We run ocean surveys, and our own small robotics team is going to build the boats: about 12 a year. I need an uncrewed vessel that sails for weeks on wind and sun, goes under when a gale or traffic comes, sits it out at up to 10 m, then comes up and sails on. It carries 8 kg of instruments in the hull (neutral in water, four M6 screws on 200 x 120 mm) and up to 3.6 kg at the top of the rig. The instruments run on 24 V, and everything electrical has to be IP68.

It has to fit our trailer: 4.6 m long and 0.9 m wide at most, and no more than 165 kg. Our berth has 1.5 m of water, but the launching slip only 0.7 m. The crane has a two-leg bridle with 12 mm shackle pins. I'd like 4 knots in a fair breeze and steerage way under water. The rig must stand an 18 m/s gust. Nobody is out there to help, so it must right itself after a capsize under sail, still steer with one steering drive dead, surface by itself if power or control fails, and tell us where it is with flat main batteries.

This is a premium tool. Losing one costs far more than a good seal, but don't spend where it buys no reliability. Our shop cuts, machines and bonds plate and bar, and forms plastic sheet. We have nobody who lays up composites, and twelve boats will never pay for steel moulds. Whatever needs attention at sea must come out with hand tools on a quay.

The designer's answer:

**1. What the brief turns into**

- Depth: 10 m is 1 bar outside. I size the dry housings for 1.5 bar.
- Gust: 18 m/s on about 1.6 m² of wing gives some 500 N of lift at mid-span.
- Hoist: about 146 kg without payloads, at 1.5 g on two eyes, is 146 x 9.81 x 1.5 / 2 = 1,074 N each. With both payloads and full compartments it is 3,075 N, and I use that.
- Water: 1.5 m at the berth allows a deep keel, but 0.7 m at the slip means that it must retract.

**2. A hull that floods, with two dry tubes in it**

A watertight hull would need no tubes. But a flat panel of 2.5 mm sheet, held every 420 mm, would see 0.1 x 420² / (2 x 2.5²) = 1,400 MPa at 10 m. Even 10 mm sheet would see 88 MPa, more than ASA can carry. So the sea comes in. Four compartments, about 260 litres by estimate, are dry for sailing and flooded for diving. Slot, fold bay, nose and tail always flood.

Batteries and electronics sit in two aluminium tubes of 150 mm bore and 2.5 mm wall. As a long tube, each buckles at 2 x 69,000 / (1 - 0.33²) x (2.5 / 152.5)³ = 0.68 MPa, against 0.15 MPa. Each end cap has two O-rings. Foredeck and side decks are the hatches, screwed down on sponge seals squeezed from 6 to about 4 mm.

**3. A wing that halves itself before it lies down**

A standing rig would reach 2.5 m above the deck, still in the waves when the hull is just under. A soft sail needs lines and somebody to clear them. I choose a rigid wing that folds aft into a slot.

One wing of the full chord would stand 590 mm above the fold axis when stowed on edge. Split into a 380 mm main element and a 365 mm flap that folds flat against it, it stands about 275 mm. Span is 2,180 mm, area 2.18 x 0.745 = 1.62 m². With the mast 1,400 mm from the bow, the stowed masthead ends inside the stern.

The spar is 6061 tube, 50 x 4 mm. At the upper bush the gust bends it with 500 x 1.153 = 577 N m; over 6,030 mm³ that is 96 MPa, and 6061-T6 yields at about 240.

**4. Wing and keel fold against each other**

Two actuators could fold wing and keel separately, but then each lifts its whole load. Two crossed links turn the keel the opposite way to the wing, so both swing aft and one rises as the other falls.

- Need: the keel alone, an estimated 32 kg, asks at most 32 x 9.81 x 1.15 = 361 N m in air.
- Supply: the 5.5 kN actuator has arms of 127 mm upright and 100 mm stowed, so at least 548 N m.
- Holding: the gust's 500 N, acting fore and aft, puts 500 x 1.28 / 0.127 = 5.0 kN on its self-locking screw, rated 12 kN static.

Two 8 mm aluminium shear pins drive the keel. They break at about 680 N m, or 590 N at the bulb. After a grounding the keel hangs free and the wing still folds. On the crane, though, the pins alone hold the stowed keel up, with only 680 / (361 x 1.5) = 1.3 in hand at 1.5 g. A strap under the keel fin, clear of the stowed wing, must carry it there and on the trailer. Abreast of the lifting eyes, 670 mm from the pivot, it takes 361 x 1.5 / 0.67 = 808 N. How its ends hold without pressing on the solar cells has to be worked out.

**5. Turning the wing and its flap**

At 9 m/s the lift is 500 / 4 = 125 N. Even 200 mm off the mast, that is 25 N m. A 16 N m worm motor through 17 and 55 teeth gives 52 N m and locks itself. The large gear is phenolic laminate, which runs wet on a stainless pinion. A second, like motor drives the flap by belt and cord from the mast's axis, so no motor or cable has to follow the flap.

**6. Staying upright**

An iron bulb sits 1,150 mm below the keel's pivot. With the vessel on its side, the 90 x 20 mm blade sees 361,000 / 6,000 = 60 MPa. Its 50 x 20 mm neck beside the pivot is twisted with 361,000 / (0.258 x 50 x 20²) = 70 MPa in shear, about half of its yield. The neck's fatigue from rolling must be worked out before release. I estimate 200 N m of righting moment at 30 degrees, or 155 N m with the masthead payload. That carries the full wing to about 9 m/s, less with the payload; above that the wing is eased. Foam high in wing and flap stops the vessel from settling upside down.

**7. Steering, and coming up without help**

Two splayed rudders have a servo each, fed from separate boards. A 70 N thruster gives way under water.

Pumps alone would strand the vessel if power failed at depth. A 2 litre, 300 bar air bottle therefore blows the compartments. A watchdog with its own cell opens the valve for 5 minutes: 42 l/min x 5 = 210 litres. A satellite beacon, also on its own cell, uses an antenna on the stern cap, so it works with the wing stowed.

Solar laminates of 210 W feed two packs of 25.2 V x 36 Ah = 0.9 kWh each. Ideal diodes keep one pack from draining into the other.

**8. Making twelve a year**

- Hull, decks and foil skins: ASA, vacuum-formed over plugs. The lower hull is three lengths, joined on bonded straps. Port and starboard decks are formed together.
- Frames, walls, rails and all ribs but the wing's aluminium root rib: bought phenolic laminate, routed and bonded. Rims and logs widen the seams that hold water.
- Stern caps, rudders and keel fairings: PA12 powder prints, as their curved shapes would each need a mould.
- Bow cap: rotomoulded HDPE, a closed and tough hollow.
- Fold module: laser-cut and bored 6061, anodised, with 316 pins in plastic bushes and zinc anodes.
- Bulb: two sand castings, milled where they meet the blade.
- Bought: actuator, motors, servos, thruster, pumps, valves, sensors, connectors, batteries.

**9. Cables that cross a fold**

Wing leads leave the tubes by wet-mate or coaxial connectors, pass the bulkheads in split transits, and hang in a slack loop at the fold axis before they climb the spar. In each tube the aft leads meet in one plug, which a hand reaches once the aft cap is drawn.

**10. Order of assembly and service**

1. Bond hull lengths, straps, frames, landings and logs.
2. Fit caps, rudders and thruster.
3. Fit pumps and valves, except the aft vent valves, to the walls on the bench. Bond in the walls, then the slot's floor and the rails.
4. Build cradle, actuator and keel between two side plates. Lower this module in, shim it and bolt it to the frames; add the aft vent valves, and the bulb from below.
5. Lower in the tested pressure hulls and their foam.
6. Step the wing with the belt already round its free pulley, and lock its collar. Set in the air bottle, buckle all straps, then fit the drive pulley and the cord.
7. Connect leads and air, screw down the hatches, and bond on the solar panels.

For service a hatch comes off, the leads are unplugged, two straps open, and a pressure hull lifts out.

**11. Check against the brief**

- Length 4.6 m: met, 4.14 m.
- Width 0.9 m: met, about 780 mm over the rudders and under 850 mm with them hard over.
- Mass 165 kg: not shown. My budget was 127 kg; the parts add up to about 146 kg, or 158 kg with both payloads, so I have overrun my own figure. Only 7 kg are left, and the open points will take some. Weigh the first boat before release.
- Berth 1.5 m: met; the bulb's underside is 1.39 m below the sheer, which itself floats above the water.
- Slip 0.7 m: about 0.5 m stowed by estimate; test the trim.
- 10 m and IP68: the tubes meet it by calculation; seals and bought units to be tested.
- 18 m/s gust: missed by the wing's turning gear, though spar and actuator stand it; skins, bonded seams and that gear, once changed, are to be tested. By sum it fails as drawn: 500 x 0.2 = 100 N m puts 100 / (0.055 x cos 20°) = 1,935 N on a motor shaft made for 1,500 N. The pinion needs a second bearing, and teeth and worm must be worked out for 100 N m.
- Payload in the hull: fixing met, with a shelf on the given pattern. Supply not shown: the socket is on the battery bus, which charges to 29.4 V. Unless the instruments are made for that, it needs a 24 V converter.
- Payload aloft: missed under water. Submerged, the vessel is only about 1 kg light by estimate, so this payload needs foam of its own before a dive: up to 3.6 / (1.025 - 0.15) = 4.1 litres, the less the more water the payload itself displaces. That volume must be known first, and a place found near the stowed masthead, so that the vessel stays level. The masthead's two M4 screws are to be tested with 3.6 kg. The payload's 24 V supply is missing too, as all eight cores of the masthead cable are taken.
- Bridle: missed, as the stowed keel lacks its strap. The 14 mm eyes take the pins. With both payloads aboard each sees 1,160 N, or 1,160 / (18 x 5) = 13 MPa beside the hole. With dead pumps and full compartments it is (158 + 260) x 9.81 x 1.5 / 2 = 3,075 N. Each of four M5 screws then takes 769 N, or 769 / (5 x 8) = 19 MPa on the pad's thread, and the pad's bond sees 3,075 / (100 x 62) = 0.5 MPa. Bridle legs of 1 m also pull each eye inboard with 3,075 x 78 / 1,000 = 240 N. Between the upper screws' heads that would bend a 4 mm plate with 240 x 52 / (31 x 4² / 6) = 151 MPa, and 316 yields at about 200; the 5 mm plate sees 97 MPa. The legs must be no shorter. Eyes, screws and pads are to be proof-loaded with 3,075 N each before the first hoist. Even then, blow the compartments with bottle air before the hoist: 0.35 m of water puts 0.0035 x 420² / (2 x 2.5²) = 49 MPa on the bottom, about all that ASA stands.
- 4 knots, and steerage way submerged: to be tested.
- Self-righting under sail, payload aloft: about 35 N m near upside down by estimate; to be tested.
- One steering drive dead: met in layout; handling to be tested.
- Surfacing without power, and position with flat packs: provided, except after a capsize while stowed; to be tested.
- Weeks on wind and sun: the energy balance is to be tested.
- Sitting out gales: not shown. The thruster holds the vessel down; at its full 250 W the packs last 2 x 0.9 / 0.25 = 7 hours, so the power really needed must be worked out. A filling of air gives at most (540 - 270) / 30 = 9 rises, as half is kept in reserve. Ask the buyer how long and how often it must dive.
- Hand tools on the quay: met for pressure hulls and air bottle. The fore pumps' screws lie in a 47 mm gap beside the fold module, so their removal is to be tested.
- Cost: not costed.

Trade-offs I accept: the stowed bulb stands on end under the hull and drags. Some board plugs are alike, so their leads carry labels.

Not accepted: stowed and dry, the vessel rights itself only by flooding its compartments. After a rise without power the valves stay shut, and a capsize would leave it upside down, its antenna under water.

Open points, not yet in the model below:
- Keel strap: no release for the crane or the trailer without it.
- Turning gear for the gust: holds up release for sea.
- Foam for the masthead payload: holds up release for sea with it, as a gale or traffic can force a dive. So does its missing lead.
- Reserve feed that opens flood and vent valves after a capsize, then shuts the vents and blows the compartments again, to lift the antenna out of the water: no release for sea without it. The first blow leaves only 270 - 210 = 60 litres of the reserve, so the air to be kept must be worked out anew.

design.py (build123d, millimetres) builds the pieces and their assembly, and ends with product, the parts list, where each made piece names the folder of its shop programs. Its other words: bodies: what moves as one, the first standing still; joins: how the copies of a body hold; joints: a tree, each at 0 in the pose drawn; stops: copies that meet at the end of a range; loops: pins that close a linkage; couples: gears, screws, belts and cables; cables: drawn only; order: each copy with the way it comes from, and how far; show: about six seconds of the product at work; yearly: how many are made in a year; spec: the ratings, loads, sizes and flows of such a product; drives: what moves each axis; tools: tool points with their payload; balances: it walks, flies, swims or balances. Part 1 of 5:

FILE: design.py
"""S10: a sailing, diving, uncrewed vessel with a folding two-element wing and a folding keel.

Ship coordinates: x toward the bow from the mast, y to port, z up from the sheer (the hull's widest line).
"""
import functools
import math

from build123d import *


PORT, STARBOARD = 1, -1
SIDES = (PORT, STARBOARD)
UP, DOWN = 1, -1
COARSE = {3: 0.5, 4: 0.7, 5: 0.8, 6: 1, 8: 1.25, 10: 1.5, 12: 1.75, 16: 2}
AXIAL = (Align.CENTER, Align.CENTER, Align.MIN)

BOW, STERN = 1400, -2740
BOW_CAP_X, NOSE_SEAM, DECK_JOINT, TAIL_SEAM, STERN_CAP_X = 1220, 900, -150, -1780, -2510
FORE_JOINT, AFT_JOINT, JOINT_LAP = 550, -1830, 36  # the lower hull's joints, and a butt strap's lap on each shell
STATIONS = [  # x, half breadth, depth below the sheer, crown above it
    (STERN_CAP_X, 186, 134, 62), (TAIL_SEAM, 277, 190, 112), (-700, 330, 233, 148),
    (200, 330, 231, 146), (NOSE_SEAM, 288, 164, 102), (BOW_CAP_X, 242, 96, 64)]
FULLNESS = 2.4  # power of the sections' superellipse
BAND, BAND_DRAFT = 15, 3  # the nearly upright strip either side of the sheer
SKIN, SEAM, BOND, TRIM = 2.5, 0.5, 0.1, 0.08  # shell wall, half of a deck seam, glue line, what a trimmed edge stands back
BOW_BLUNTNESS, STERN_BLUNTNESS = 3, 2.1
BOW_CAP_WALL, STERN_CAP_WALL, STERN_CAP_FACE = 3.5, 4, 11
SLOT_HALF, SLOT_FRONT, SLOT_CORNER, SLOT_FLOOR = 80, 118, 45, -121
NOTCH_HALF, NOTCH_FLOOR = 58, -15  # where the stowed masthead lies
WALL_T, FRAME_T, FRAME_RIM, FORE_FRAME_X = 3, 5, 38, 596  # laminate plate
KEEL_SLOT_HALF, KEEL_SLOT_FRONT, KEEL_SLOT_END = 22, 225, -1250
BULB_WELL_HALF, BULB_WELL_LENGTH = 58, 130
SADDLES = (-1130, -430)
CLEAT_L, CLEAT_T, DECK_SCREW_Z = 30, 12, 7.5
CLEAT_XS = (-2440, -2150, -1860, 960, 1140)  # the screws along the sheer of tail and nose
TAIL_CARLIN_X, CARLIN_W, CARLIN_H, CARLIN_BEVEL = -2150, 12, 14, 4.5
EYE_XS = {"tail": -2470, "side": -1315}  # small eyes along the slot
BOW_EYES = ((995, STARBOARD), (1185, PORT), (1105, STARBOARD))  # x, side; the lanyard runs between the first two
SLOT_COVER, SLOT_COVER_AT = (150, 2, 50), (-950, 100)  # on the port wall
SLOT_SEAM_XS, SLOT_SEAM, SLOT_SEAM_DROP = (-1250, -2150, -2230), (3, 0.4), 20  # width, depth; the port wall's seams are grooves
BOW_CAP_SCREWS = [(s * y, z) for s in SIDES for y, z in ((60, 36), (190, -8), (60, -66))]  # y, z
RIVET_NUT = (7, 5, 12)  # outside, thread, length
STERN_CAP_SCREWS = [(102, 28), (160, -15), (40, -105)]  # y, z
STERN_VENT, NOSE_VENT_XS, BOW_VENT, LIMBER_D = (76, 44, 8), (915, 1200), (50, 10), 30  # air and water leave the flooded ends
NOSE_FLOOD_XS, NOSE_FLOOD_Y, NOSE_FLOOD_D, BOW_DRAIN_X, BOW_DRAIN_D = (920, 970), 25, 20, 1232, 12  # to the sea, at the lowest points of nose and bow cap
DRAIN_XS, DRAIN = (-2330, -2010, -1690, -1370, -1050, -730, -410), (250, 100)  # the second opens on the thruster's screws

# ---- The hull is the float: four sealed compartments, two beside the slot and two round the fold bay, are its ballast tanks
# Slot, fold bay, nose and tail flood freely. Foredeck and side decks are the hatches: each is screwed down on a sponge seal, and lifts off.
BAY_Y, RAIL_H, RAIL_W, LANDING_T, LANDING_RIM, WALL_RAIL_H = 138, 25, 12, 12, 13, 11
SEAL_T, SEAL_GAP, SEAL_LEAST, SEAL_FOOT = 6, 4, 3.6, 2  # free, squeezed, at its tightest, its lower edge over the sheer; the walls' and bulkheads' edges are its stops
HATCH_SCREWS, HATCH_CORNER = {"aft": 16, "fore": 11}, 30  # along a rail, and the first one's distance from the bulkhead
BAY_SCREW_XS, BAY_BEVEL, DIAMOND_Y = (-40, 90, 215, 353, 480), 7, 132  # the last two stand between the solar cells' clipped corners
LOG_W, LOG_H, BAY_POST, BAY_POST_Z = 12, 12, (12, 12, 280), -42  # they widen the walls' seams on the bottom and on the fore frame
HULL_RIB_XS, HULL_RIB_H = {"Aft hull rib": -1450, "Mid hull rib": -850, "Fore hull rib": 165}, 14  # the bottom is held every 420 or less
TRANSIT_D, TRANSIT_FLANGE, TRANSIT_FLANGE_T, TRANSIT_RING = 40, 50, 4, 13
MAST_TRANSIT, TAIL_TRANSIT, NOSE_TRANSIT, BAY_TRANSIT = (112, -125), (195, -60), (50, 20), (20, -80)  # y, z on the frames; x, z on the bay wall
PUMP_XS, FLOOD_XS, VENT_XS = (30, -560), (230, -760), (-105, -200)  # in the fore and in the aft compartments
UNIT_BODY, UNIT_SPIGOT, UNIT_SCREW_X, UNIT_LIFT, PUMP_MOTOR = 60, (30, 25, 8), 23, 42, (52, 70)  # spigot: outside, bore, length
VENT_BODY, VENT_NECK, VENT_STUB, VENT_BORE, VENT_OUT, VENT_DROP = (36, 42, 56), 22, 15.5, 11, 26, 52
VENT_GROMMET = (15, 20, 25, 1.5, 21.5)  # bore, groove, flange, its thickness, inner lip
LEVEL_PROBE, LEVEL_XS, LEVEL_Z, NIPPLE_AT, KEY_X = (14, 8, 240), (460, -265), -60, (28, 98), -965
BOTTLE_D, BOTTLE_L, BOTTLE_NECK_X, BOTTLE_Z, BOTTLE_STRAP_XS = 112, 350, 235, 35, (310, 500)
SHELF_W, SHELF_Z, SHELF_PATTERN = 200, -58, (200, 120)  # the payload's shelf in the nose, with four M6 threads
COMPASS, COMPASS_AT, SHORE_AT, LEAD_SOCKET = (50, 20, 30), (-1880, 45), (-1880, 0), (13, 55)

# ---- Rigid closed-cell foam, 150 kg/m3, placed so that the stowed vessel lies level and 1 kg light with all compartments flooded
FOAM_NOSE, FOAM_TOP = (280, 80, 65), (690, 140, 62)
FOAM_FORE, FOAM_FORE_X, FOAM_FORE_TOP = (420, 120, 100), 225, 80
FOAM_NOSE_TOP, FOAM_MID_X = 45, (sum(SADDLES) + FRAME_T) / 2
# Two fifths of it lie in the upper bays of wing and flap, where it rights the vessel from a capsize. x of each strip's edges, and its length:
WING_FOAMS = {"Wing fore foam": ((27, 75, 122), 420), "Wing aft foam": ((-27, -106, -200), 420), "Tip fore foam": ((27, 75, 122), 315), "Tip aft foam": ((-27, -106, -128), 315)}
FLAP_FOAM, FLAP_FOAM_BAYS, FOAM_END_GAP = ((-342, -450, -550), 200), 6, 8  # water and air pass round its ends

# ---- Solar panels: rows of (first x, cells, girth from the centre line, width of a cell)
CELL, CELL_PITCH, CELL_CORNER, RIBBON = 125, 127, 8, 5
PANEL_T, PANEL_BOND = 2, 0.15
FORE_CELLS = ((227, 5, 7, CELL), (227, 5, 134, CELL))
MAST_CELLS = ((-45, 2, 160, 103), (-45, 4, 265, 85))
AFT_CELLS = ((-1755, 12, 104, 62), (-1755, 12, 168, 62), (-1501, 10, 238, 72))

# ---- Wing, in its own coordinates: x toward its nose from the mast, z up from its foot
WING_ANGLE = 46  # nose to port
FOLD_Z, FOOT = 50, 190  # fold axis over the sheer; wing foot over the fold axis
SPAN, WING_NOSE, WING_CHORD, WING_THICK = 2180, 160, 380, 62
FLAP_GAP, FLAP_CHORD, FLAP_THICK = 6, 365, 38
FOIL_SKIN, FOIL_STRAIGHT = 1.2, 0.7  # NACA 00 sections, straight behind 70% of the chord
HINGE_X, HINGE_Y = -250, -25  # off the chord, so that the flap folds flat on the main element
WING_TAIL = WING_NOSE - WING_CHORD
FLAP_NOSE = WING_TAIL - FLAP_GAP
SPAR_D, SPAR_WALL, SPAR_HEEL, JOURNAL_D = 50, 4, -99, 49.85
RIB_T, END_RIB_T, FLAP_TIP_RIB = 4, 12, 125
RIB_ZS, FLAP_RIB_ZS = (440, 880, 1320, 1760), range(220, 2000, 220)
FLAP_SPAR, FLAP_SPAR_X, SKIN_GROWTH = (28, 1.5), FLAP_NOSE - 100, 3  # diameter, wall; the skins grow along their spars in the sun
WING_NOSE_TUBE, FLAP_NOSE_ROD, WING_RIB_START, FLAP_RIB_START, RIB_TAIL_GAP = (16, 1.5), 6, 20, 14, 30
DIPOLE_X, DIPOLE_D, DIPOLE_Z, DIPOLE_L = 130, 6, 860, 915  # the AIS antenna, inside the wing's nose
HINGE_ZS, HINGE_H, ARM_T, KNUCKLE_R, HINGE_PIN_D = (12, 1790), 100, 15, 9, 8
WING_ARM_X, WING_ARM_FOOT, WING_ARM_FACE, WING_ARM_NECK, WING_ARM_SCREWS = -140, -208, -28, -21, (-151, -177)
FLAP_ARM_X, FLAP_ARM_FACE, FLAP_ARM_SCREWS = -303, -31, (-270, -292)
HINGE_PLATE_T, INSERT_ENDS, FLAP_INSERT_L = 2, (-132, -192), 92
MASTHEAD_D, MASTHEAD_WALL, MASTHEAD_FLANGE, MASTHEAD_FLANGE_T = 55, 4, 72, 10
MASTHEAD_GLASS, MASTHEAD_CAP, MASTHEAD_PLUG, MASTHEAD_SCREW_X = 152, 24, 10, 32
CAP_GROOVE_D, CAP_GROOVE_W, CAP_GROOVE_Z = 52, 3, 11
WIND_PLATE_D, WIND_PLATE_T, PRONG_R, PRONG_H = 60, 12, 40, 46
WHIP_X, WHIP_Z, TIP_ANTENNA_X, PUCK_D, PUCK_H, PUCK_DISH = -43, 46, 80, 54, 12, (34, 2)
STERN_PUCK = (-2575, 102)
STERN_PUCK_Z = 56
FITTING_X, FITTING_L, FITTING_H, FITTING_T, FITTING_Z, FITTING_SCREW_XS = -2585, 120, 44, 3, 14, (-45, 45)
STERN_WINDOW = (108, -45, 56)  # y, z, diameter
WING_ANODE_X, WING_ANODE_D, STOW_SHORT = 134, 30, 10  # the wing is stowed so many degrees short of nose aft, which centres wing and flap in the slot

# ---- Cradle and wing drive, z from the fold axis
CHEEK_Y, CHEEK_T, CHEEK_TOP_HALF = 36, 12, 36
TOP_Z, HEEL_Z, BLOCK_T, HEEL_HALF, HEEL_SCREW_X = 105, -85, 20, 58, 44
TOP_R, TOP_END_R, TOP_SCREW_XS = 62, 34, (-24, 0, 24)
MAST_BUSH = (50, 55, 20, 63, 2)  # flanged bushes: bore, outside, length, flange, its thickness
PIVOT_BUSH, LINK_BUSH, STOCK_BUSH, HINGE_BUSH = (25, 28, 11.5, 35, 1.5), (16, 18, 9, 24, 1), (16, 18, 17, 24, 1), (8, 10, 10, 15, 1)
MODULE, GEAR_TEETH, PINION_TEETH, GEAR_W, BACKLASH = 2, 55, 17, 24, 0.15  # laminate on steel: 150 MPa on the flanks at 50 N m
MOTOR_X = MODULE * (GEAR_TEETH + PINION_TEETH) / 2
MOTOR_D, MOTOR_L, MOTOR_RECESS, MOTOR_PCD, MOTOR_BOSS, MOTOR_SHAFT, MOTOR_SHAFT_L = 56, 160, 12, 42, 26, 15, 53
KEY_W, KEYWAY_W, KEY_TO = 5, 5.08, 8.7  # DIN 6885-3 low key 5 x 3, and its sliding keyway at the top of D10 in a bore of 15; the hub's set screw takes up the play
GEAR_Z = TOP_Z + BLOCK_T + MAST_BUSH[4]
HUB_D, HUB_SCREW_R, HUB_SCREW_ANGLES, HUB_COUNTERBORE = 72, 30.5, (25, 155, 205, 335), 23
BELT_PITCH, BELT_W, BELT_T, BELT_Z, FREE_TEETH, DRIVE_TEETH = 5, 15, 2, 154, 70, 25  # HTD 5M
BELT_CENTRES, PULLEY_PLAY, MOTOR_TRAVEL, SMALL_WASHER = 77.9, 0.3, 1.5, (10, 5.3, 1)  # the flap's motor slides either way in slots, and is clamped with 200 N in the belt of 410
MOTOR_XS = (MOTOR_X, -BELT_CENTRES)
DRUM_D, DRUM_RIM, DRUM_Z, DRUM_H, ROPE_D = 93, 100, 177, 11, 3
FLAP_RANGE, KNOT_POCKET = (-30, 180), (38, 43, 16)  # the pocket's inner and outer radius, and its length
GUARD_WALL, GUARD_TOP, GUARD_SCREW_X, FREE_NECK = 2.5, 175.5, 56, 80
COLLAR_D, COLLAR_H, RING_SEAT, RING_H = 68, 11, 62, 4

# ---- Fold linkage, (x, z) in ship coordinates
KEEL_PIVOT, ACTUATOR_PIVOT, KEEL_STOP = (-40, -180), (540, -125), (130, -158)
CRANK_R, CRANK_ANGLE, CRANK_PIN_D, HORN_R, FOLD_RANGE = 165, -135, 20, 19, 90
LINK_CRANK, LINK_ANGLE, EAR_ANGLE = 70, 162, 72
PLATE_Y, PLATE_T, PLATE_TOP, PLATE_BOTTOM = SLOT_HALF + WALL_T, 8, 112, -220
LINK_Y, LINK_T, LINK_W, LINK_EYE, END_PLAY = 54.5, 8, 20, 30, 0.5
STUD_D, STUD_COLLAR, STUD_HEX, STUD_THREAD, STUD_PITCH, STUD_NECK, STUD_RELIEF = 16, 5.5, 24, 12, 1, 14.4, 2
PIVOT_D, TRUNNION_D, TRUNNION_PCD, SPIGOT_D, SPIGOT_L, BAR_D = 25, 44, 32, 16, 7.5, 28
EAR_Y, EAR_T, EAR_R, BOSS_D, BOSS_SPIGOT, BOSS_PCD = 69, 12, 18, 90, 40, 66
BOSS_FOOT, BOSS_WAIST, BOSS_HEAD, SPIGOT_PLAY = 12, 46, 18, 0.3  # the spigot's play in the ear's laser-cut bore lets the shear pin's two holes find each other
SHEAR_PIN_D, SHEAR_PIN_L, SHEAR_PIN_ANGLE, PRESS = 8, 28, 210, 0.03  # the two pins break at 680 N m, 590 N at the bulb, and the keel swings aft
ACTUATOR_IN, ACTUATOR_ROD, ACTUATOR_TUBE, ACTUATOR_LUG, ACTUATOR_MOTOR = 420, 25, 38, 30, 46
EYE_BUSH, LUG_BUSH = (23, CRANK_PIN_D + 0.05, ACTUATOR_LUG), (32, BAR_D + 0.1, ACTUATOR_LUG)  # outside, bore, length
BRACKET_LEG, BRACKET_T, BRACKET_L, BRACKET_HOLE, BRACKET_SCREW_ZS = 40, 6, 130, 24, (-45, 45)
BRACKET_Z, WASHER, FRAME_HOLE, SHIM_T = 30, (18, 6.4, 1.6), 8.5, 2  # wide holes and shims take up the bonded frames' scatter
LIFT_X, LIFT_EYE_Z, LIFT_EYE, LIFT_T, LIFT_PAD_T = -710, 160, (32, 14), 5, 12  # abreast of the stowed vessel's centre of gravity, for a bridle over the wing
LIFT_BOLTS = [(s * x, z) for x, z in ((22, 75), (11, 108)) for s in (1, -1)]
ANODE_AT, CRADLE_ANODE, KEEL_ANODE, ANODE_D, ANODE_T, SWITCH_Y = (80, -178), (0, 70), (152, -26), 50, 8, 54  # plastic bushes insulate plates, cradle and keel, so each has its own
SWITCH_NUT = (17, 4)  # across flats, thickness
PLATE_WINDOWS = [(105, 62, 130, 60), (-5, -65, 160, 120), (235, 30, 100, 125), (405, 30, 134, 128), (370, -105, 250, 90), (185, -90, 70, 80),
                 (-68, 55, 50, 75), (546, -68, 60, 50)]  # x, z, length, height

# ---- Keel
KEEL_REACH, BLADE_T, BLADE_AFT, BLADE_FORE, BLADE_TOE = 1150, 20, 115, 205, 25  # from the pivot
FIN_CHORD, FIN_THICK, FIN_WALL, FIN_TOP, FIN_END, FIN_LENGTHS = 240, 33, 2, 58, 72, 3
BLADE_WINDOW, BLADE_WINDOW_ZS = (40, 190), (-740, -960)  # where the bending moment is small
BULB_L, BULB_D, BULB_TAIL, BULB_FULLEST, BULB_BOLT_XS = 420, 128, -52, 0.42, (138, 182)
SHEER = KEEL_REACH + BULB_D / 2 - KEEL_PIVOT[1]  # height of the sheer over the bulb's underside

# ---- Rudders, z up the stock from the hull's skin, and thruster
RUDDER_X, RUDDER_Y, RUDDER_SPLAY, RUDDER_RANGE = -2340, 168, 35, 35
RUDDER_ROOT, RUDDER_SPAN, RUDDER_CHORDS, RUDDER_THICKS = -13.2, 370, (120, 98), (26, 13)
STOCK_D, STOCK_BURIED, STOCK_PIN_Z = 16, 120, -50
TRUNK_D, TRUNK_FOOT, TRUNK_TOP, TRUNK_PAD, TRUNK_FLAT = 24.6, -12, 52, 60, 23
TILLER_T, TILLER_D, TILLER_L, TILLER_W, POST_D, POST_R, POST_ANGLE, SERVO_Z = 10, 32, 34, 10, 12, 30, 58, 67
SERVO_SHAFT, SERVO_HEX, SERVO_EAR_T, SOCKET_DEPTH, TILLER_FLAT = 12, 10, 6, 14, 14
THRUSTER_X, THRUSTER_Z, NOZZLE_D, POD_D, POD_PAD, PYLON_SCREW_XS = -2050, -295, 124, 48, 68, (-20, 20)
PYLON_BACK_Z, PYLON_LEAD = -158, 14  # the lead's hole passes its plug

# ---- Pressure hulls
TUBE_Y, TUBE_Z, TUBE_FRONT, TUBE_L, TUBE_BORE, TUBE_WALL = 180, -45, -330, 940, 150, 2.5
LID_FLANGE, LID_FLANGE_T, LID_SPIGOT, LID_FLOOR, LID_DISH = 158, 4, 33, 12, 136
GROOVE_D, GROOVE_W, GROOVE_ZS, CORD = 144.4, 4.7, (3, 10.5), 3.5  # O-rings squeezed 20%
LID_SCREW_IN, LID_SCREW_ANGLES = 7, (90, 210, 330)
RELIEF_D, RELIEF_L, LEAD_IN = 152, 11, 4  # the screws' holes lie in a bore that the O-rings pass untouched; a 14 degree cone leads them in
PORT_THREAD, PORT_PITCH, ANODE_PORT = 11.11, 1.27, (0, -54)  # 7/16-20 UNF
FRONT_PORTS = [(y, z) for z, ys in ((46, (-14, 14)), (22, (-28, 0, 28)), (-2, (-42, -14, 14, 42))) for y in ys]
AFT_PORTS = [(y, z) for z in (34, 4) for y in (-29, 0, 29)]
TRAY_L, TRAY_W, TRAY_T, TRAY_Z, TRAY_LIP, TRAY_SCREW_Y, TRAY_SCREW_Z = 820, 116, 2, -42, 26, 40, -24
TRAY_FLANGE, TRAY_RELIEF, GUIDE_T = 16, 8, 12
TRAY_SOCKET, TRAY_SOCKET_Z, TRAY_SOCKET_EAR = (48, 15, 12), -44, 30.5
BOARD_X, BOARD_L, BOARD_W, BOARD_T, BOARD_INSET, STANDOFF_H = -125, 130, 96, 1.6, 5, 10
BATTERY, BATTERY_X, BIG_BOX, BIG_BOX_X, SMALL_BOX, SMALL_BOX_XS, SMALL_BOX_Y = (350, 108, 74), -630, (84, 100, 40), -246, (66, 48, 36), (-332, -410), 27
FLAT_BOX, FLAT_BOX_XS, TRAY_SLOT, TRAY_SLOT_XS, TRAY_SLOT_Y = (56, 48, 18), (-156, -92), (10, 24), (-197, -51), 14  # under the tray, and their leads' ways
STRAP_W, STRAP_T, TUBE_STRAP_XS, LUG, LUG_Z, LUG_BACK = 25, 1.2, (-1090, -470), (76, 40, 12), -139, 16
KEY_SWITCH, LEAK_PROBE = (50, 14, 20), (14, 24, 5)
BOARD_CORNER, BOARD_PLUG_X = 3, 56
FRONT_PLUGS = [(BOARD_PLUG_X, y) for y in (-30, -18, -6, 6, 18, 30)]  # two motors, two encoders, end switches, switched outputs
INLET_PLUG, PROBE_PLUG, BUS_PLUG, SERVO_PLUG = ((-BOARD_PLUG_X, y) for y in (-24, 0, 12, 24))
PUMP_PLUGS = [(4, -41), (18, -41)]


# ======== Geometry shared by many pieces

def polar(radius, degrees, about=(0, 0)):
    return about[0] + radius * math.cos(math.radians(degrees)), about[1] + radius * math.sin(math.radians(degrees))


def spread(first, last, count):
    return [first + (last - first) * k / (count - 1) for k in range(count)]


def wrapped(circles):
    """The face inside a taut line round circles (x, y, r), given counter-clockwise; a negative r bends it the other way."""
    pairs = list(zip(circles, circles[1:] + circles[:1]))
    normals = [math.degrees(math.atan2(b[1] - a[1], b[0] - a[0]) - math.acos((a[2] - b[2]) / math.dist(a[:2], b[:2]))) for a, b in pairs]
    edges = []
    for (a, b), before, normal in zip(pairs, normals[-1:] + normals, normals):
        turn = (normal - before) % 360 if a[2] > 0 else -((before - normal) % 360)
        if a[2]:
            edges.append(Edge.make_three_point_arc(*(polar(a[2], before + turn * k / 2, a) for k in range(3))))
        edges.append(Edge.make_line(polar(a[2], normal, a), polar(b[2], normal, b)))
    return Face(Wire(edges))


def hole(at, along, d, depth, **more):
    """A drilled hole; more: tap and tap_depth, ream, countersink, counterbore (diameter, depth) and rim (its chamfered mouth's diameter)."""
    return dict(at=tuple(at), along=tuple(along), d=d, depth=depth, **more)


def tapped(at, along, size, depth, **more):
    """A thread, its core hole drilled three pitches deeper."""
    pitch = more.get("pitch") or COARSE[size]
    return hole(at, along, round((size - pitch) * 20) / 20, depth + 3 * pitch, tap=size, tap_depth=depth, **more)


def reamed(at, along, d, depth):
    return hole(at, along, d - 0.3, depth + 3, ream=d, countersink=d + 1)


def drill(holes):
    """Cuts holes from the part that is being built."""
    tools = []
    for h in holes:
        r = h.get("ream", h["d"]) / 2
        mouth = h.get("tap", 2 * r) / 2
        points = [(0, -1), (mouth, -1)]
        if "countersink" in h:
            points = [(0, -4), (h["countersink"] / 2, -4), (h["countersink"] / 2, 0), (mouth, h["countersink"] / 2 - mouth)]
        if "counterbore" in h:
            d, depth = h["counterbore"]
            lip = [(h["rim"] / 2 + 1, -1), (d / 2, (h["rim"] - d) / 2)] if "rim" in h else [(d / 2, -1)]
            points = [(0, -1), *lip, (d / 2, depth), (mouth, depth)]
        if "tap" in h:
            points += [(mouth, h["tap_depth"]), (r, h["tap_depth"])]
        points += [(r, h["depth"]), (0, h["depth"] + 0.6 * r)]
        tool = Solid.revolve(Face(Wire.make_polygon([(x, 0, z) for x, z in points])), 360, Axis.Z)
        tools.append(tool.moved(Plane(h["at"], z_dir=h["along"]).location))
    add(tools, mode=Mode.SUBTRACT)


def seat(h, sunk=0):
    """Where a screw lies in that hole."""
    sunk += h.get("counterbore", (0, 0))[1]
    return Plane(Vector(h["at"]) + Vector(h["along"]).normalized() * sunk, z_dir=-Vector(h["along"])).location


def plate(outline, thickness, holes=(), windows=()):
    """A flat piece on z = 0."""
    with BuildPart() as flat:
        with BuildSketch():
            add(outline)
            if windows:
                add(list(windows), mode=Mode.SUBTRACT)
        extrude(amount=thickness, dir=(0, 0, 1))
        if holes:
            drill(holes)
    return flat.part


def turned(outside, inside=(), holes=()):
    """A round piece about z from profiles of (diameter, z), both rising."""
    inside = list(inside) or [(0, outside[0][1]), (0, outside[-1][1])]
    with BuildPart() as part:
        with BuildSketch(Plane.XZ):
            Polygon(*[(d / 2, z) for d, z in list(outside) + inside[::-1]], align=None)
        revolve(axis=Axis.Z)
        if holes:
            drill(holes)
    return part.part


def stepped(z, *steps, edge=0.5, bore=False):
    """A profile from z upward through (diameter, length) steps, with its standing edges chamfered."""
    points, way = [], -1 if bore else 1
    for k, (d, length) in enumerate(steps):
        before, after = (j < 0 or j == len(steps) or way * (d - steps[j][0]) > 2 * edge for j in (k - 1, k + 1))
        points += [(d - 2 * way * edge, z), (d, z + edge)] if before else [(d, z)]
        z += length
        points += [(d, z - edge), (d - 2 * way * edge, z)] if after else [(d, z)]
    return points


def oblong(x, y, length, height, corner):
    return wrapped([(x + i * (length / 2 - corner), y + j * (height / 2 - corner), corner) for i, j in ((1, 1), (-1, 1), (-1, -1), (1, -1))])


def disc(x, y, d):
    return Face(Wire.make_circle(d / 2, Plane((x, y, 0))))


def polygon(*points):
    return Face(Wire.make_polygon(points))


def block(x0, x1, y0, y1, z0, z1):
    return Solid.make_box(abs(x1 - x0), abs(y1 - y0), abs(z1 - z0), Plane((min(x0, x1), min(y0, y1), min(z0, z1))))


def rod(d, z0, z1, x=0, y=0):
    return Solid.make_cylinder(d / 2, z1 - z0, Plane((x, y, z0)))


# ======== Hull lines

LEAN = BAND * math.tan(math.radians(BAND_DRAFT))


@functools.cache
def faired(x):
    """Half breadth, depth and crown of the outside at x, on the fair curve through the stations."""
    weights = [math.prod((x - o[0]) / (s[0] - o[0]) for o in STATIONS if o is not s) for s in STATIONS]
    return [sum(w * s[k] for w, s in zip(weights, STATIONS)) for k in (1, 2, 3)]


def lines(x, inset=0):
    return [v - inset * math.hypot(1, w - v) for v, w in zip(faired(x), faired(x + 1))]


def height(x, y, way, inset=0):
    """z of the deck (UP) or the bottom (DOWN) over a point."""
    half, depth, crown = lines(x, inset)
    return way * (BAND + ((crown if way == UP else depth) - BAND) * (1 - (abs(y) / (half - LEAN)) ** FULLNESS) ** (1 / FULLNESS))


def girth(x, way, inset=0, count=25):
    """Points (y, z) of a section, from the port band over deck or bottom to the starboard band."""
    half, depth, crown = lines(x, inset)
    points = []
    for angle in spread(0, 180, count):
        c, s = polar(1, angle)
        r = (abs(c) ** FULLNESS + abs(s) ** FULLNESS) ** (-1 / FULLNESS)
        points.append(((half - LEAN) * r * c, way * (BAND + ((crown if way == UP else depth) - BAND) * r * s)))
    return points


def arch(x, way, inset=0, skirt=0):
    """Edges of a section from sheer to sheer; with a skirt they run on past the sheer."""
    points = [Vector(x, y, z) for y, z in girth(x, way, inset)]
    foot = lines(x, inset)[0] + LEAN * skirt / BAND
    return [Edge.make_line((x, foot, -way * skirt), points[0]), Edge.make_spline(points, parameters=list(range(len(points)))),
            Edge.make_line(points[-1], (x, -foot, -way * skirt))]


def stations(x0, x1):
    return spread(x0, x1, max(5, round((x1 - x0) / 200)))


def shell(x0, x1, way, outer=0, inner=SKIN):
    """A length of deck or bottom between two insets."""
    sections = []
    for x in stations(x0 + TRIM, x1 - TRIM):
        a, b = arch(x, way, outer, -TRIM), arch(x, way, inner, -TRIM)
        sections.append(Wire([*a, Edge.make_line(a[2] @ 1, b[2] @ 1), *b, Edge.make_line(b[0] @ 0, a[0] @ 0)]))
    return Solid.make_loft(sections)


def room(x0, x1, way, inset, skirt=0):
    """All that lies between the sheer and the deck or bottom."""
    sections = [arch(x, way, inset, skirt) for x in stations(x0, x1)]
    return Solid.make_loft([Wire([*a, Edge.make_line(a[2] @ 1, a[0] @ 0)]) for a in sections])


def cap_body(root, tip, bluntness, inset=0, face=0):
    """A rounded end of the hull, from its root (moved in by face) to its tip."""
    way, sections = math.copysign(1, tip - root), []
    start, length = root + way * face, abs(tip - root) - inset - face
    for angle in spread(0, 86, 14):
        run = math.sin(math.radians(angle))
        x = start + way * length * run
        wide, high = (1 - run ** bluntness) ** (1 / bluntness), (1 - run ** 2.2) ** (1 / 2.2)
        ring = girth(x, UP, inset, 17) + girth(x, DOWN, inset, 17)[::-1]
        points = [Vector(x, y * wide, z * high) for y, z in ring]
        sections.append(Wire([Edge.make_spline(points, periodic=True, parameters=ring_steps(root, inset))]))
    return Solid.make_loft(sections)


def ring_steps(x, inset):
    ring = girth(x, UP, inset, 17) + girth(x, DOWN, inset, 17)[::-1]
    steps = [math.dist(a, b) for a, b in zip(ring, ring[1:] + ring[:1])]
    return [sum(steps[:k]) for k in range(len(steps) + 1)]


def sheer_place(x, side):
    """On the inside of the sheer: X along the hull, Z up; Y points outboard on both sides."""
    half, ahead = lines(x, SKIN)[0], lines(x + 1, SKIN)[0]
    return Pos(x, side * half, 0) * Rot(0, 0, side * math.degrees(math.atan(ahead - half)) + (0 if side == PORT else 180))


def carlin_place(x, side, y=PLATE_Y + CARLIN_W / 2):
    """Under the deck beside a wall, following the crown; Y points outboard."""
    z, ahead = (height(at, y, UP, SKIN + 2 * BOND) for at in (x, x + 1))
    return Pos(x, side * y, z) * Rot(0, -math.degrees(math.atan(ahead - z)), 0) * Rot(0, 0, 0 if side == PORT else 180)


def moved(h, place):
    """A hole of one piece as it lies at a place."""
    at = (place * Pos(h["at"])).position
    return {**h, "at": tuple(at), "along": tuple((place * Pos(Vector(h["at"]) + Vector(h["along"]))).position - at)}


def clearance(h, d, through, **more):
    """The hole in a cover of that thickness over a tapped hole."""
    return hole(Vector(h["at"]) - Vector(h["along"]).normalized() * through, h["along"], d, through + 1, **more)


CLEAT_HOLE = tapped((0, -BOND - LEAN / 2, DECK_SCREW_Z), (0, *polar(1, 180 + BAND_DRAFT)), 5, CLEAT_T + 2)
CARLIN_HOLE, BAY_HOLE = (tapped((0, 0, 0), (0, *polar(1, 270 - bevel)), 5, CARLIN_H + 2) for bevel in (CARLIN_BEVEL, BAY_BEVEL))

STERN_FRAME_X, BOW_FRAME_X = STERN_CAP_X, BOW_CAP_X - FRAME_T
TAIL_FRAME_X, JOINT_FRAME_X = TAIL_SEAM - FRAME_T, TAIL_SEAM + BOND
MAST_FRAME_X, NOSE_FRAME_X = DECK_JOINT - FRAME_T / 2, NOSE_SEAM - FRAME_T / 2
FLOOR_AFT, BAY_AFT = STERN_FRAME_X + FRAME_T, MAST_FRAME_X + FRAME_T
WALL_YS = (BAY_Y + WALL_T, PLATE_Y)  # the inboard sides of the fore and the aft compartments
TANKS = {"fore": (BAY_AFT + BOND, NOSE_FRAME_X - BOND), "aft": (JOINT_FRAME_X + FRAME_T + BOND, MAST_FRAME_X - BOND)}
LANDINGS = {  # x; the wall that it ends on, or 0 if it runs right across; y of its deck screws
    "Tail landing": (TANKS["aft"][0], PLATE_Y, (160, 230)), "Mast landing": (TANKS["aft"][1] - LANDING_T, PLATE_Y, (170, 245, 305)),
    "Bay landing": (TANKS["fore"][0], WALL_YS[0], (155, 235, 300)), "Fore landing": (FORE_FRAME_X + FRAME_T + BOND, 0, (-DIAMOND_Y, 0, DIAMOND_Y)),
    "Nose landing": (TANKS["fore"][1] - LANDING_T, 0, (-250, -180, -95, 0, 95, 180, 250))}
RAIL_XS = {span: spread(x0 + HATCH_CORNER, x1 - HATCH_CORNER, HATCH_SCREWS[span]) for span, (x0, x1) in TANKS.items()}
CARLIN_XS = [x for x in RAIL_XS["aft"] if abs(x - EYE_XS["side"]) > 50]  # the eye stands for one screw


def square_hole(x, y, d, upright=False, lift=0.03):
    """Square to the deck; an upright one lies in a frame's plane. Its mouth is lifted clear of the deck's slope and crown."""
    along_x, along_y = (height(x + dx, y + dy, UP) - height(x - dx, y - dy, UP) for dx, dy in ((0.5, 0), (0, 0.5)))
    along = Vector(0 if upright else along_x, along_y, -1).normalized()
    return hole(Vector(x, y, height(x, y, UP)) - along * (lift + upright * d * abs(along_x)), along, d, SKIN + 2)


def landing_screws(name, side=PORT):
    x, wall, ys = LANDINGS[name]
    return [square_hole(x + LANDING_T / 2, side * y, 5.5, bool(wall), 0.15 if abs(y) > BAY_Y and not wall else 0.03) for y in ys if side == PORT or wall]


def sunk(h, depth):
    """The same hole, beginning so much deeper."""
    return {**h, "at": tuple(Vector(h["at"]) + Vector(h["along"]) * depth)}


def sheer_hole(x, side):
    return clearance(moved(CLEAT_HOLE, sheer_place(x, side)), 5.5, SKIN + BOND + 0.03)


def deck_holes(x0=STERN, x1=BOW, sides=SIDES):
    threads = [moved(CARLIN_HOLE, carlin_place(x, s)) for s in sides for x in (TAIL_CARLIN_X, *CARLIN_XS)]
    threads += [moved(BAY_HOLE, carlin_place(x, s, DIAMOND_Y)) for s in sides for x in BAY_SCREW_XS]
    holes = [sheer_hole(x, s) for s in sides for x in (*CLEAT_XS, *RAIL_XS["aft"], *RAIL_XS["fore"])]
    holes += [clearance(h, 5.5, SKIN + 2 * BOND + 0.03) for h in threads] + [h for s in sides for name in LANDINGS for h in landing_screws(name, s)]
    return [h for h in holes if x0 < h["at"][0] < x1]


def eye_hole(span, side):
    return clearance(moved(CARLIN_HOLE, carlin_place(EYE_XS[span], side)), 5.5, SKIN + 2 * BOND + 0.03)


def rudder_place(side):
    return Pos(RUDDER_X, side * RUDDER_Y, height(RUDDER_X, RUDDER_Y, DOWN)) * Rot(side * RUDDER_SPLAY, 0, 0)


# ======== Shells and caps

PYLON_HOLES = [hole((THRUSTER_X + x, 0, PYLON_BACK_Z), (0, 0, -1), d, 75) for x, d in ((PYLON_SCREW_XS[0], 5.5), (PYLON_SCREW_XS[1], 5.5), (0, PYLON_LEAD))]
TAIL_HULL_HOLES = [*(moved(hole((0, 0, -4), (0, 0, 1), TRUNK_D + 0.4, 14), rudder_place(s)) for s in SIDES),
                   *(hole((h["at"][0], 0, height(h["at"][0], 0, DOWN)), (0, 0, 1), h["d"], 6) for h in PYLON_HOLES)]
FORE_HULL_HOLES = [hole((x, s * NOSE_FLOOD_Y, height(x, NOSE_FLOOD_Y, DOWN) - 2), (0, 0, 1), NOSE_FLOOD_D, 9) for x in NOSE_FLOOD_XS for s in SIDES]
KEEL_SLOT = [oblong((KEEL_SLOT_FRONT + KEEL_SLOT_END) / 2 + 20, 0, KEEL_SLOT_FRONT - KEEL_SLOT_END - 40, 2 * KEEL_SLOT_HALF, 15),
             oblong(KEEL_SLOT_END + BULB_WELL_LENGTH / 2 - 5, 0, BULB_WELL_LENGTH, 2 * BULB_WELL_HALF, 40)]
MAST_NOTCH = oblong(SLOT_FRONT - 200, 0, 400, 2 * SLOT_HALF, SLOT_CORNER)
DECK_SPANS = {"tail": (STERN_CAP_X, TAIL_SEAM - SEAM), "side": (TAIL_SEAM + SEAM, DECK_JOINT - SEAM),
              "fore": (DECK_JOINT + SEAM, NOSE_SEAM - SEAM), "nose": (NOSE_SEAM + SEAM, BOW_CAP_X)}


def lead_holes(x, y, sides, d=8):
    """Upright through the deck: a vent, or a solar panel's lead, which the bonded panel seals."""
    return [hole((x, s * y, height(x, y, UP) + 2), (0, 0, -1), d, 9) for s in sides]


def vent_holes(k, sides):
    """At the highest point of the fore (0) or the aft (1) compartments"""
    return [square_hole(VENT_XS[k], s * (WALL_YS[k] + VENT_OUT), VENT_GROMMET[1]) for s in sides]


FORE_LEAD, MAST_LEAD, AFT_LEAD = (250, 60), (-20, 205), (-1300, 135)
FOREDECK_HOLES = deck_holes(*DECK_SPANS["fore"]) + lead_holes(*FORE_LEAD, SIDES) + lead_holes(*MAST_LEAD, SIDES) + vent_holes(0, SIDES)
NOSE_DECK_HOLES = deck_holes(*DECK_SPANS["nose"]) + [sheer_hole(*eye) for eye in BOW_EYES] + [h for x in NOSE_VENT_XS for h in lead_holes(x, 0, (PORT,))]


def half_deck_holes(span, side):
    more = lead_holes(*AFT_LEAD, (side,)) + vent_holes(1, (side,)) if span == "side" else []
    return [*deck_holes(*DECK_SPANS[span], (side,)), eye_hole(span, side), *more]


def make_tail_hull():
    with BuildPart() as hull:
        add(shell(STERN_CAP_X, AFT_JOINT, DOWN))
        drill(TAIL_HULL_HOLES)
    return hull.part


def make_mid_hull():
    with BuildPart() as hull:
        add(shell(AFT_JOINT, FORE_JOINT, DOWN))
        with BuildSketch():
            add(KEEL_SLOT)  # the keel's recess, between the compartments' walls
        extrude(amount=300, dir=(0, 0, -1), mode=Mode.SUBTRACT)
    return hull.part


def make_fore_hull():
    with BuildPart() as hull:
        add(shell(FORE_JOINT, BOW_CAP_X, DOWN))
        drill(FORE_HULL_HOLES)
    return hull.part


BUTT_INSIDE = 2 * SKIN + BOND


def butt_strap(x):
    """Bonded across a joint of the lower hull, up to the sheer rails"""
    with BuildPart() as strap:
        add(shell(x - JOINT_LAP, x + JOINT_LAP, DOWN, SKIN + BOND, BUTT_INSIDE))
        split(bisect_by=Plane.XY.offset(-BAND - 1), keep=Keep.BOTTOM)
    return strap.part


def make_fore_butt_strap():
    return butt_strap(FORE_JOINT)


def make_aft_butt_strap():
    return butt_strap(AFT_JOINT)


def half_deck(span, side):
    with BuildPart() as deck:
        add(shell(*DECK_SPANS[span], UP))
        split(bisect_by=Plane((0, side * (SLOT_HALF + SEAM), 0), z_dir=(0, side, 0)))
        drill(half_deck_holes(span, side))
    return deck.part


def make_port_tail_deck():
    return half_deck("tail", PORT)


def make_starboard_tail_deck():
    return half_deck("tail", STARBOARD)


def make_port_side_deck():
    return half_deck("side", PORT)


def make_starboard_side_deck():
    return half_deck("side", STARBOARD)


def make_foredeck():
    with BuildPart() as deck:
        add(shell(*DECK_SPANS["fore"], UP))
        extrude(MAST_NOTCH, 200, dir=(0, 0, 1), mode=Mode.SUBTRACT)
        drill(FOREDECK_HOLES)
    return deck.part


def make_nose_deck():
    with BuildPart() as deck:
        add(shell(*DECK_SPANS["nose"], UP))
        drill(NOSE_DECK_HOLES)
    return deck.part


def deck_seal(span, inboard, windows, holes):
    """Stuck to a hatch's underside, and drawn at its free thickness"""
    with BuildPart() as seal:
        add(shell(*TANKS[span], UP, SKIN, SKIN + SEAL_T))
        add([block(STERN, BOW, -400, 400, -1, SEAL_FOOT), inboard, *windows], mode=Mode.SUBTRACT)
        drill([{**h, "depth": SKIN + SEAL_T + 2} for h in holes])
    return seal.part


def hatchway(span, y, x0=None):
    """What a seal leaves open, outboard of y."""
    aft, fore = TANKS[span]
    return block((x0 or aft) + LANDING_T, fore - LANDING_T, y, math.copysign(400, y), RAIL_H / 2, 200)


def side_deck_seal(side):
    slot = block(STERN, BOW, side * (PLATE_Y + BOND), -side * 400, 0, 200)
    return deck_seal("aft", slot, [hatchway("aft", side * (PLATE_Y + CARLIN_W))], [*deck_holes(*DECK_SPANS["side"], (side,)), eye_hole("side", side)])


def make_port_deck_seal():
    return side_deck_seal(PORT)


def make_starboard_deck_seal():
    return side_deck_seal(STARBOARD)


def make_foredeck_seal():
    x, y = LANDINGS["Fore landing"][0], WALL_YS[0] + BOND
    windows = [w for s in SIDES for w in (hatchway("fore", s * (y + CARLIN_W)), hatchway("fore", s * CARLIN_W / 2, x))]
    return deck_seal("fore", block(STERN, x, -y, y, 0, 200), windows, deck_holes(*DECK_SPANS["fore"]))


BOW_CAP_HOLES = [*(hole((BOW_CAP_X, y, z), (1, 0, 0), RIVET_NUT[0], BOW_CAP_WALL + 1) for y, z in BOW_CAP_SCREWS),
                 *(hole((BOW_CAP_X, 0, z), (1, 0, 0), d, BOW_CAP_WALL + 1) for z, d in ((-58, 16), BOW_VENT)),  # water and air pass to the nose
                 hole((BOW_DRAIN_X, 0, height(BOW_DRAIN_X, 0, DOWN) - 1), (0, 0, 1), BOW_DRAIN_D, BOW_CAP_WALL + 5)]


def make_bow_cap():
    with BuildPart() as cap:
        add(cap_body(BOW_CAP_X, BOW, BOW_BLUNTNESS))
        add(cap_body(BOW_CAP_X, BOW, BOW_BLUNTNESS, BOW_CAP_WALL, BOW_CAP_WALL), mode=Mode.SUBTRACT)
        drill(BOW_CAP_HOLES)
    return cap.part


def stern_cap(side):
    wall = STERN_CAP_WALL
    with BuildPart() as hollow:
        add(cap_body(STERN_CAP_X, STERN, STERN_BLUNTNESS, wall, STERN_CAP_FACE))
        add(block(STERN - 1, 0, -300, NOTCH_HALF + 2 * wall, NOTCH_FLOOR - wall, 200), mode=Mode.SUBTRACT)
        split(bisect_by=Plane((0, SEAM + wall, 0), z_dir=(0, 1, 0)))
    with BuildPart() as cap:
        add(cap_body(STERN_CAP_X, STERN, STERN_BLUNTNESS))
        split(bisect_by=Plane((0, SEAM, 0), z_dir=(0, 1, 0)))
        add(block(STERN - 1, 0, -300, NOTCH_HALF, NOTCH_FLOOR, 200), mode=Mode.SUBTRACT)
        if side == PORT:
            add(rod(PUCK_D - 6, 0, STERN_PUCK_Z, *STERN_PUCK))  # the antenna's pedestal
        add(hollow.part, mode=Mode.SUBTRACT)
        drill([hole((STERN_CAP_X, y, z), (-1, 0, 0), 3.6, STERN_CAP_FACE + 1) for y, z in STERN_CAP_SCREWS])
        drill([hole((STERN_CAP_X, y, z), (-1, 0, 0), d, STERN_CAP_FACE + 1) for y, z, d in (STERN_WINDOW, STERN_VENT)])
        if side == PORT:
            drill([hole((*STERN_PUCK, STERN_PUCK_Z), (0, 0, -1), 8, 30)])
            drill([hole((FITTING_X + x, NOTCH_HALF, FITTING_Z), (0, 1, 0), 3.6, 2 * wall + 1) for x in FITTING_SCREW_XS])
        else:
            mirror(about=Plane.XZ, mode=Mode.REPLACE)
    return cap.part


def make_port_stern_cap():
    return stern_cap(PORT)


def make_starboard_stern_cap():
    return stern_cap(STARBOARD)


def make_stern_fitting():
    """Stainless guard in the notch, with three slots."""
    slots = [oblong(x, 0, 14, 22, 6) for x in (-22, 0, 22)] + [disc(x, 0, 5.5) for x in FITTING_SCREW_XS]
    return plate(oblong(0, 0, FITTING_L, FITTING_H, 8), FITTING_T, windows=slots)


# ======== Solar panels

@functools.cache
def on_deck(x, run):
    """Plan position of the point that lies so far round the deck from its centre line."""
    points = girth(x, UP, count=121)[60::-1]
    for a, b in zip(points, points[1:]):
        if run <= math.dist(a, b):
            return x, a[0] + (b[0] - a[0]) * run / math.dist(a, b)
        run -= math.dist(a, b)

@functools.cache
def solar_panel(rows):
    """A flexible laminate as it lies on the deck: cells with clipped corners, joined by their ribbons."""
    def patch(*points):
        return polygon(*(on_deck(x, run) for x, run in points))

    cells = []
    for k, (first, count, run, width) in enumerate(rows):
        near, far, c, middle = run, run + width, CELL_CORNER, run + width / 2
        for n in range(count):
            a = first + n * CELL_PITCH
            b = a + CELL
            cells.append(patch((a + c, near), (b - c, near), (b, near + c), (b, far - c), (b - c, far), (a + c, far), (a, far - c), (a, near + c)))
            if n:
                cells.append(patch((a - 5, middle - RIBBON), (a + 3, middle - RIBBON), (a + 3, middle + RIBBON), (a - 5, middle + RIBBON)))
        if k:
            x = first + CELL / 2
            cells.append(patch((x - RIBBON, run - 12), (x + RIBBON, run - 12), (x + RIBBON, run + 4), (x - RIBBON, run + 4)))
    x0, x1 = min(r[0] for r in rows), max(r[0] + r[1] * CELL_PITCH for r in rows)
    with BuildPart() as panel:
        with BuildSketch(Plane.XY.offset(BAND + 1)):
            add(cells)
        extrude(amount=200, dir=(0, 0, 1))
        add(shell(x0 - 10, x1 + 10, UP, -PANEL_BOND - PANEL_T, -PANEL_BOND), mode=Mode.INTERSECT)
    return panel.part


def mirrored(part):
    with BuildPart() as other:
        add(part)
        mirror(about=Plane.XZ, mode=Mode.REPLACE)
    return other.part


def make_port_fore_panel():
    return solar_panel(FORE_CELLS)


def make_starboard_fore_panel():
    return mirrored(solar_panel(FORE_CELLS))


def make_port_mast_panel():
    return solar_panel(MAST_CELLS)


def make_starboard_mast_panel():
    return mirrored(solar_panel(MAST_CELLS))


def make_port_aft_panel():
    return solar_panel(AFT_CELLS)


def make_starboard_aft_panel():
    return mirrored(solar_panel(AFT_CELLS))


# ======== Foil sections

WING_FOIL, FLAP_FOIL = (WING_NOSE, WING_CHORD, WING_THICK), (FLAP_NOSE, FLAP_CHORD, FLAP_THICK)


def half_thickness(foil, x, tail=FOIL_SKIN + 0.15):
    nose, chord, thick = foil
    u = min(max(nose - x, 0) / chord, FOIL_STRAIGHT)
    y = 5 * thick * (0.2969 * u ** 0.5 - 0.126 * u - 0.3516 * u ** 2 + 0.2843 * u ** 3 - 0.1015 * u ** 4)
    return y + (tail - y) * ((nose - x) / chord - u) / (1 - FOIL_STRAIGHT)


def foil_points(foil, inset=0, end=None, count=21):
    """One flank from the nose back to the tail or to x = end, moved in by inset. Its last stretch is straight."""
    nose, chord, _ = foil
    end = nose - chord if end is None else end
    curved = min(FOIL_STRAIGHT * chord, nose - end - 5)
    points = [(nose - inset, 0)]
    for x in [nose - curved * k * k for k in spread(0, 1, count)[1:]] + [end]:
        y = half_thickness(foil, x)
        slope = (half_thickness(foil, x + 0.01) - y) / 0.01
        points.append((x + inset * slope / math.hypot(1, slope), y - inset / math.hypot(1, slope)))
    return points[:-1] + [(end, half_thickness(foil, end) - inset * math.hypot(1, slope))]


def flank(points, side):
    points = [(x, side * max(y, TRIM)) for x, y in points]
    return [Edge.make_spline(points[:-1]), Edge.make_line(*points[-2:])]


def foil_face(foil, inset=0, end=None):
    points = foil_points(foil, inset, end)
    nose = Edge.make_spline([(x, -y) for x, y in points[-2:0:-1]] + points[:-1])
    (x0, y0), (x1, y1) = points[-2:]
    return Face(Wire([nose, *Wire.make_polygon([(x0, y0), (x1, y1), (x1, -y1), (x0, -y0)], close=False).edges()]))


def foil_skin(foil, side, holes=()):
    outer, inner = (flank(foil_points(foil, inset), side) for inset in (0, FOIL_SKIN))
    section = Wire([*outer, Edge.make_line(outer[1] @ 1, inner[1] @ 1), *inner, Edge.make_line(inner[0] @ 0, outer[0] @ 0)])
    with BuildPart() as skin:
        extrude(Pos(0, 0, TRIM) * Face(section), SPAN - 2 * TRIM, dir=(0, 0, 1))
        if holes:
            drill(holes)
    return skin.part


# ======== Frames and slot: flat, with X across or along the hull and Y up

def frame_face(x0, inset=SKIN + BOND / 2, thickness=FRAME_T):
    """What fits inside the hull between x0 and one thickness ahead."""
    x = min((x0, x0 + thickness), key=lambda x: sum(faired(x)))
    top, bottom, half = girth(x, UP, inset), girth(x, DOWN, inset), lines(x, inset)[0]
    sides = [Wire.make_polygon([top[k], (s * half, 0), bottom[k]], close=False) for k, s in ((0, 1), (-1, -1))]
    return Face(Wire([*(Edge.make_spline(p, parameters=list(range(len(p)))) for p in (top, bottom)), *sides[0].edges(), *sides[1].edges()]))


def outboard(face, y):
    return face & polygon((y, -400), (400, -400), (400, 400), (y, 400))


def above(z):
    return polygon((-400, z), (400, z), (400, 400), (-400, 400))


def landed_face(x0, thickness):
    """A frame whose top stands back for a hatch's seal."""
    return frame_face(x0, thickness=thickness) - (above(SEAL_FOOT) - frame_face(x0 + thickness / 2, SKIN + SEAL_GAP, 0))


def limber(x, y, way):
    """A notch in a frame's edge, for water at the bottom or air at the top."""
    return disc(y, height(x, y, way, SKIN), LIMBER_D)


def transit_hole(a, b):
    return disc(a, b, TRANSIT_D + 2 * BOND)


BRACKET_Y = PLATE_Y + PLATE_T
BRACKET_BOLTS = [(BRACKET_Y + BRACKET_HOLE, BRACKET_Z + z) for z in BRACKET_SCREW_ZS]
RUDDER_FRAME_X = RUDDER_X - TRUNK_FLAT - BOND - FRAME_T
TUBE_D = TUBE_BORE + 2 * TUBE_WALL
UNDER_RAIL = -RAIL_H / 2 - 1


def make_stern_frame():
    windows = [oblong(0, NOTCH_FLOOR + 100, 2 * NOTCH_HALF, 200, 4)]
    windows += [disc(s * y, z, d) for s in SIDES for y, z, d in (STERN_WINDOW, STERN_VENT, *((*p, 5.5) for p in STERN_CAP_SCREWS))]
    return plate(frame_face(STERN_FRAME_X), FRAME_T, windows=windows)


def make_rudder_frame():
    """Takes the rudder's bending moment from the trunk; its window opens on the tiller's screw."""
    corners = [(rudder_place(PORT) * Pos(0, y, TRUNK_TOP + z)).position for y, z in ((-200, -2), (200, -2), (200, 300), (-200, 300))]
    window = outboard(frame_face(RUDDER_FRAME_X, FRAME_RIM / 2), PLATE_Y + FRAME_RIM / 2) & polygon(*((p.Y, p.Z) for p in corners))
    return plate(outboard(frame_face(RUDDER_FRAME_X), PLATE_Y + BOND), FRAME_T, windows=[window, disc(PLATE_Y, height(RUDDER_FRAME_X, PLATE_Y, UP, SKIN), LIMBER_D / 2)])


def make_tail_frame():
    """A rim for the tail deck and the tail wall, bonded to the joint frame."""
    return plate(outboard(frame_face(TAIL_FRAME_X), PLATE_Y + BOND), FRAME_T, windows=[outboard(frame_face(TAIL_FRAME_X, FRAME_RIM / 2), PLATE_Y + FRAME_RIM / 2)])


def make_joint_frame():
    """The aft compartment's aft bulkhead."""
    return plate(outboard(frame_face(JOINT_FRAME_X), PLATE_Y + BOND), FRAME_T, windows=[transit_hole(*TAIL_TRANSIT)])


SADDLE_WAY = (112, -130, 32)  # y, z, diameter


def saddle(x):
    bed = wrapped([(TUBE_Y, TUBE_Z, TUBE_D / 2 + 0.05), (TUBE_Y, 200, TUBE_D / 2 + 2)])
    mortise = oblong(TUBE_Y, LUG_Z, LUG[1] + 2 * BOND, LUG[2] + 2 * BOND, 0.2)
    return plate(outboard(frame_face(x), PLATE_Y + BOND), FRAME_T, windows=[bed, above(UNDER_RAIL), mortise, disc(*SADDLE_WAY), limber(x, PLATE_Y, DOWN)])


def make_strap_lug():
    """Through a saddle, under the pressure hull: its strap's anchor."""
    return cuboid(LUG)


def make_aft_saddle():
    return saddle(SADDLES[0])


def make_fore_saddle():
    return saddle(SADDLES[1])


def hull_rib(name):
    """Keeps the bottom from buckling; the bilge water passes between it and the wall."""
    x = HULL_RIB_XS[name]
    wall = WALL_YS[x < MAST_FRAME_X]
    return plate(outboard(frame_face(x), wall + LIMBER_D / 2), FRAME_T, windows=[frame_face(x, SKIN + HULL_RIB_H), above(UNDER_RAIL)])


def make_aft_hull_rib():
    return hull_rib("Aft hull rib")


def make_mid_hull_rib():
    return hull_rib("Mid hull rib")


def make_fore_hull_rib():
    return hull_rib("Fore hull rib")


def make_mast_frame():
    """The bulkhead between a fore and an aft compartment."""
    return plate(outboard(frame_face(MAST_FRAME_X), SLOT_HALF), FRAME_T, windows=[transit_hole(*MAST_TRANSIT), *(disc(*p, FRAME_HOLE) for p in BRACKET_BOLTS)])


def make_fore_frame():
    """Closes the fold bay; outboard of the bay's walls it is an open knee."""
    inner, outer = WALL_YS[0] + LIMBER_D / 2, lines(FORE_FRAME_X, SKIN)[0] - RAIL_W - 4
    open_side = [polygon((inner, 200), (inner, PLATE_TOP - 20), (outer, UNDER_RAIL), (400, UNDER_RAIL), (400, 200)), limber(FORE_FRAME_X, inner + 3, DOWN),
                 polygon((inner + 8, 45), (inner + 8, -140), (outer - 55, -90), (outer - 35, -30))]
    windows = [*open_side, *(w.mirror(Plane.YZ) for w in open_side), *(disc(s * y, z, FRAME_HOLE) for s in SIDES for y, z in BRACKET_BOLTS)]
    return plate(landed_face(FORE_FRAME_X, FRAME_T), FRAME_T, windows=windows)


def make_nose_frame():
    """The fore compartments' forward bulkhead."""
    return plate(frame_face(NOSE_FRAME_X), FRAME_T, windows=[transit_hole(*NOSE_TRANSIT)])


def make_bow_frame():
    windows = [oblong(0, -18, 70, 108, 25), disc(0, *BOW_VENT), *(oblong(s * 110, -12, 110, 56, 20) for s in SIDES), *(disc(*p, 5.5) for p in BOW_CAP_SCREWS)]
    return plate(frame_face(BOW_FRAME_X), FRAME_T, windows=windows)


def strip(top, bottom):
    return Face(Wire([Edge.make_spline(bottom), Edge.make_line(bottom[-1], top[-1]), Edge.make_spline(top), Edge.make_line(top[0], bottom[0])]))


def wall_face(x0, x1, y=PLATE_Y, gap=BOND):
    return strip(*([(x, height(x, y, way, SKIN + inset)) for x in stations(x0, x1)] for way, inset in ((UP, gap), (DOWN, BOND))))


def butt_notch(joint, y):
    """A wall runs on over the strap, and so splints the joint."""
    aft, fore = ((x, height(x, y, DOWN, BUTT_INSIDE + 2 * BOND)) for x in (joint - JOINT_LAP - BOND, joint + JOINT_LAP + BOND))
    return polygon((aft[0], -400), (fore[0], -400), fore, aft)


def low_unit(x, k):
    """x, z of a pump or flood valve on the wall of a fore (0) or an aft (1) compartment."""
    return x, round(height(x, WALL_YS[k] + UNIT_BODY, DOWN, SKIN)) + UNIT_LIFT


def vent_unit(k):
    return VENT_XS[k], height(VENT_XS[k], WALL_YS[k] + VENT_OUT, UP) - VENT_DROP


VENT_SCREWS = [(0, -18), (0, 18)]


def unit_holes(k):
    low, (x, z) = [low_unit(xs[k], k) for xs in (PUMP_XS, FLOOD_XS)], vent_unit(k)
    return [*(disc(*p, UNIT_SPIGOT[0] + 0.4) for p in low), *(disc(a + s * UNIT_SCREW_X, b, 5.5) for a, b in low for s in (1, -1)), *(disc(x + a, z + b, 5.5) for a, b in VENT_SCREWS)]


BOW_ROOM = (LANDINGS["Fore landing"][0] + LANDING_T + BOND, LANDINGS["Nose landing"][0] - BOND)
TUBE_TOP = TUBE_Z + TUBE_D / 2
TAIL_WAY = (THRUSTER_X + 160, -146, 26)  # x, z, diameter


def slot_seams(x0, x1):
    return [wrapped([(x, z, SLOT_SEAM[0] / 2) for z in (SLOT_FLOOR, height(x, PLATE_Y, UP) - SLOT_SEAM_DROP)]) for x in SLOT_SEAM_XS if x0 < x < x1]
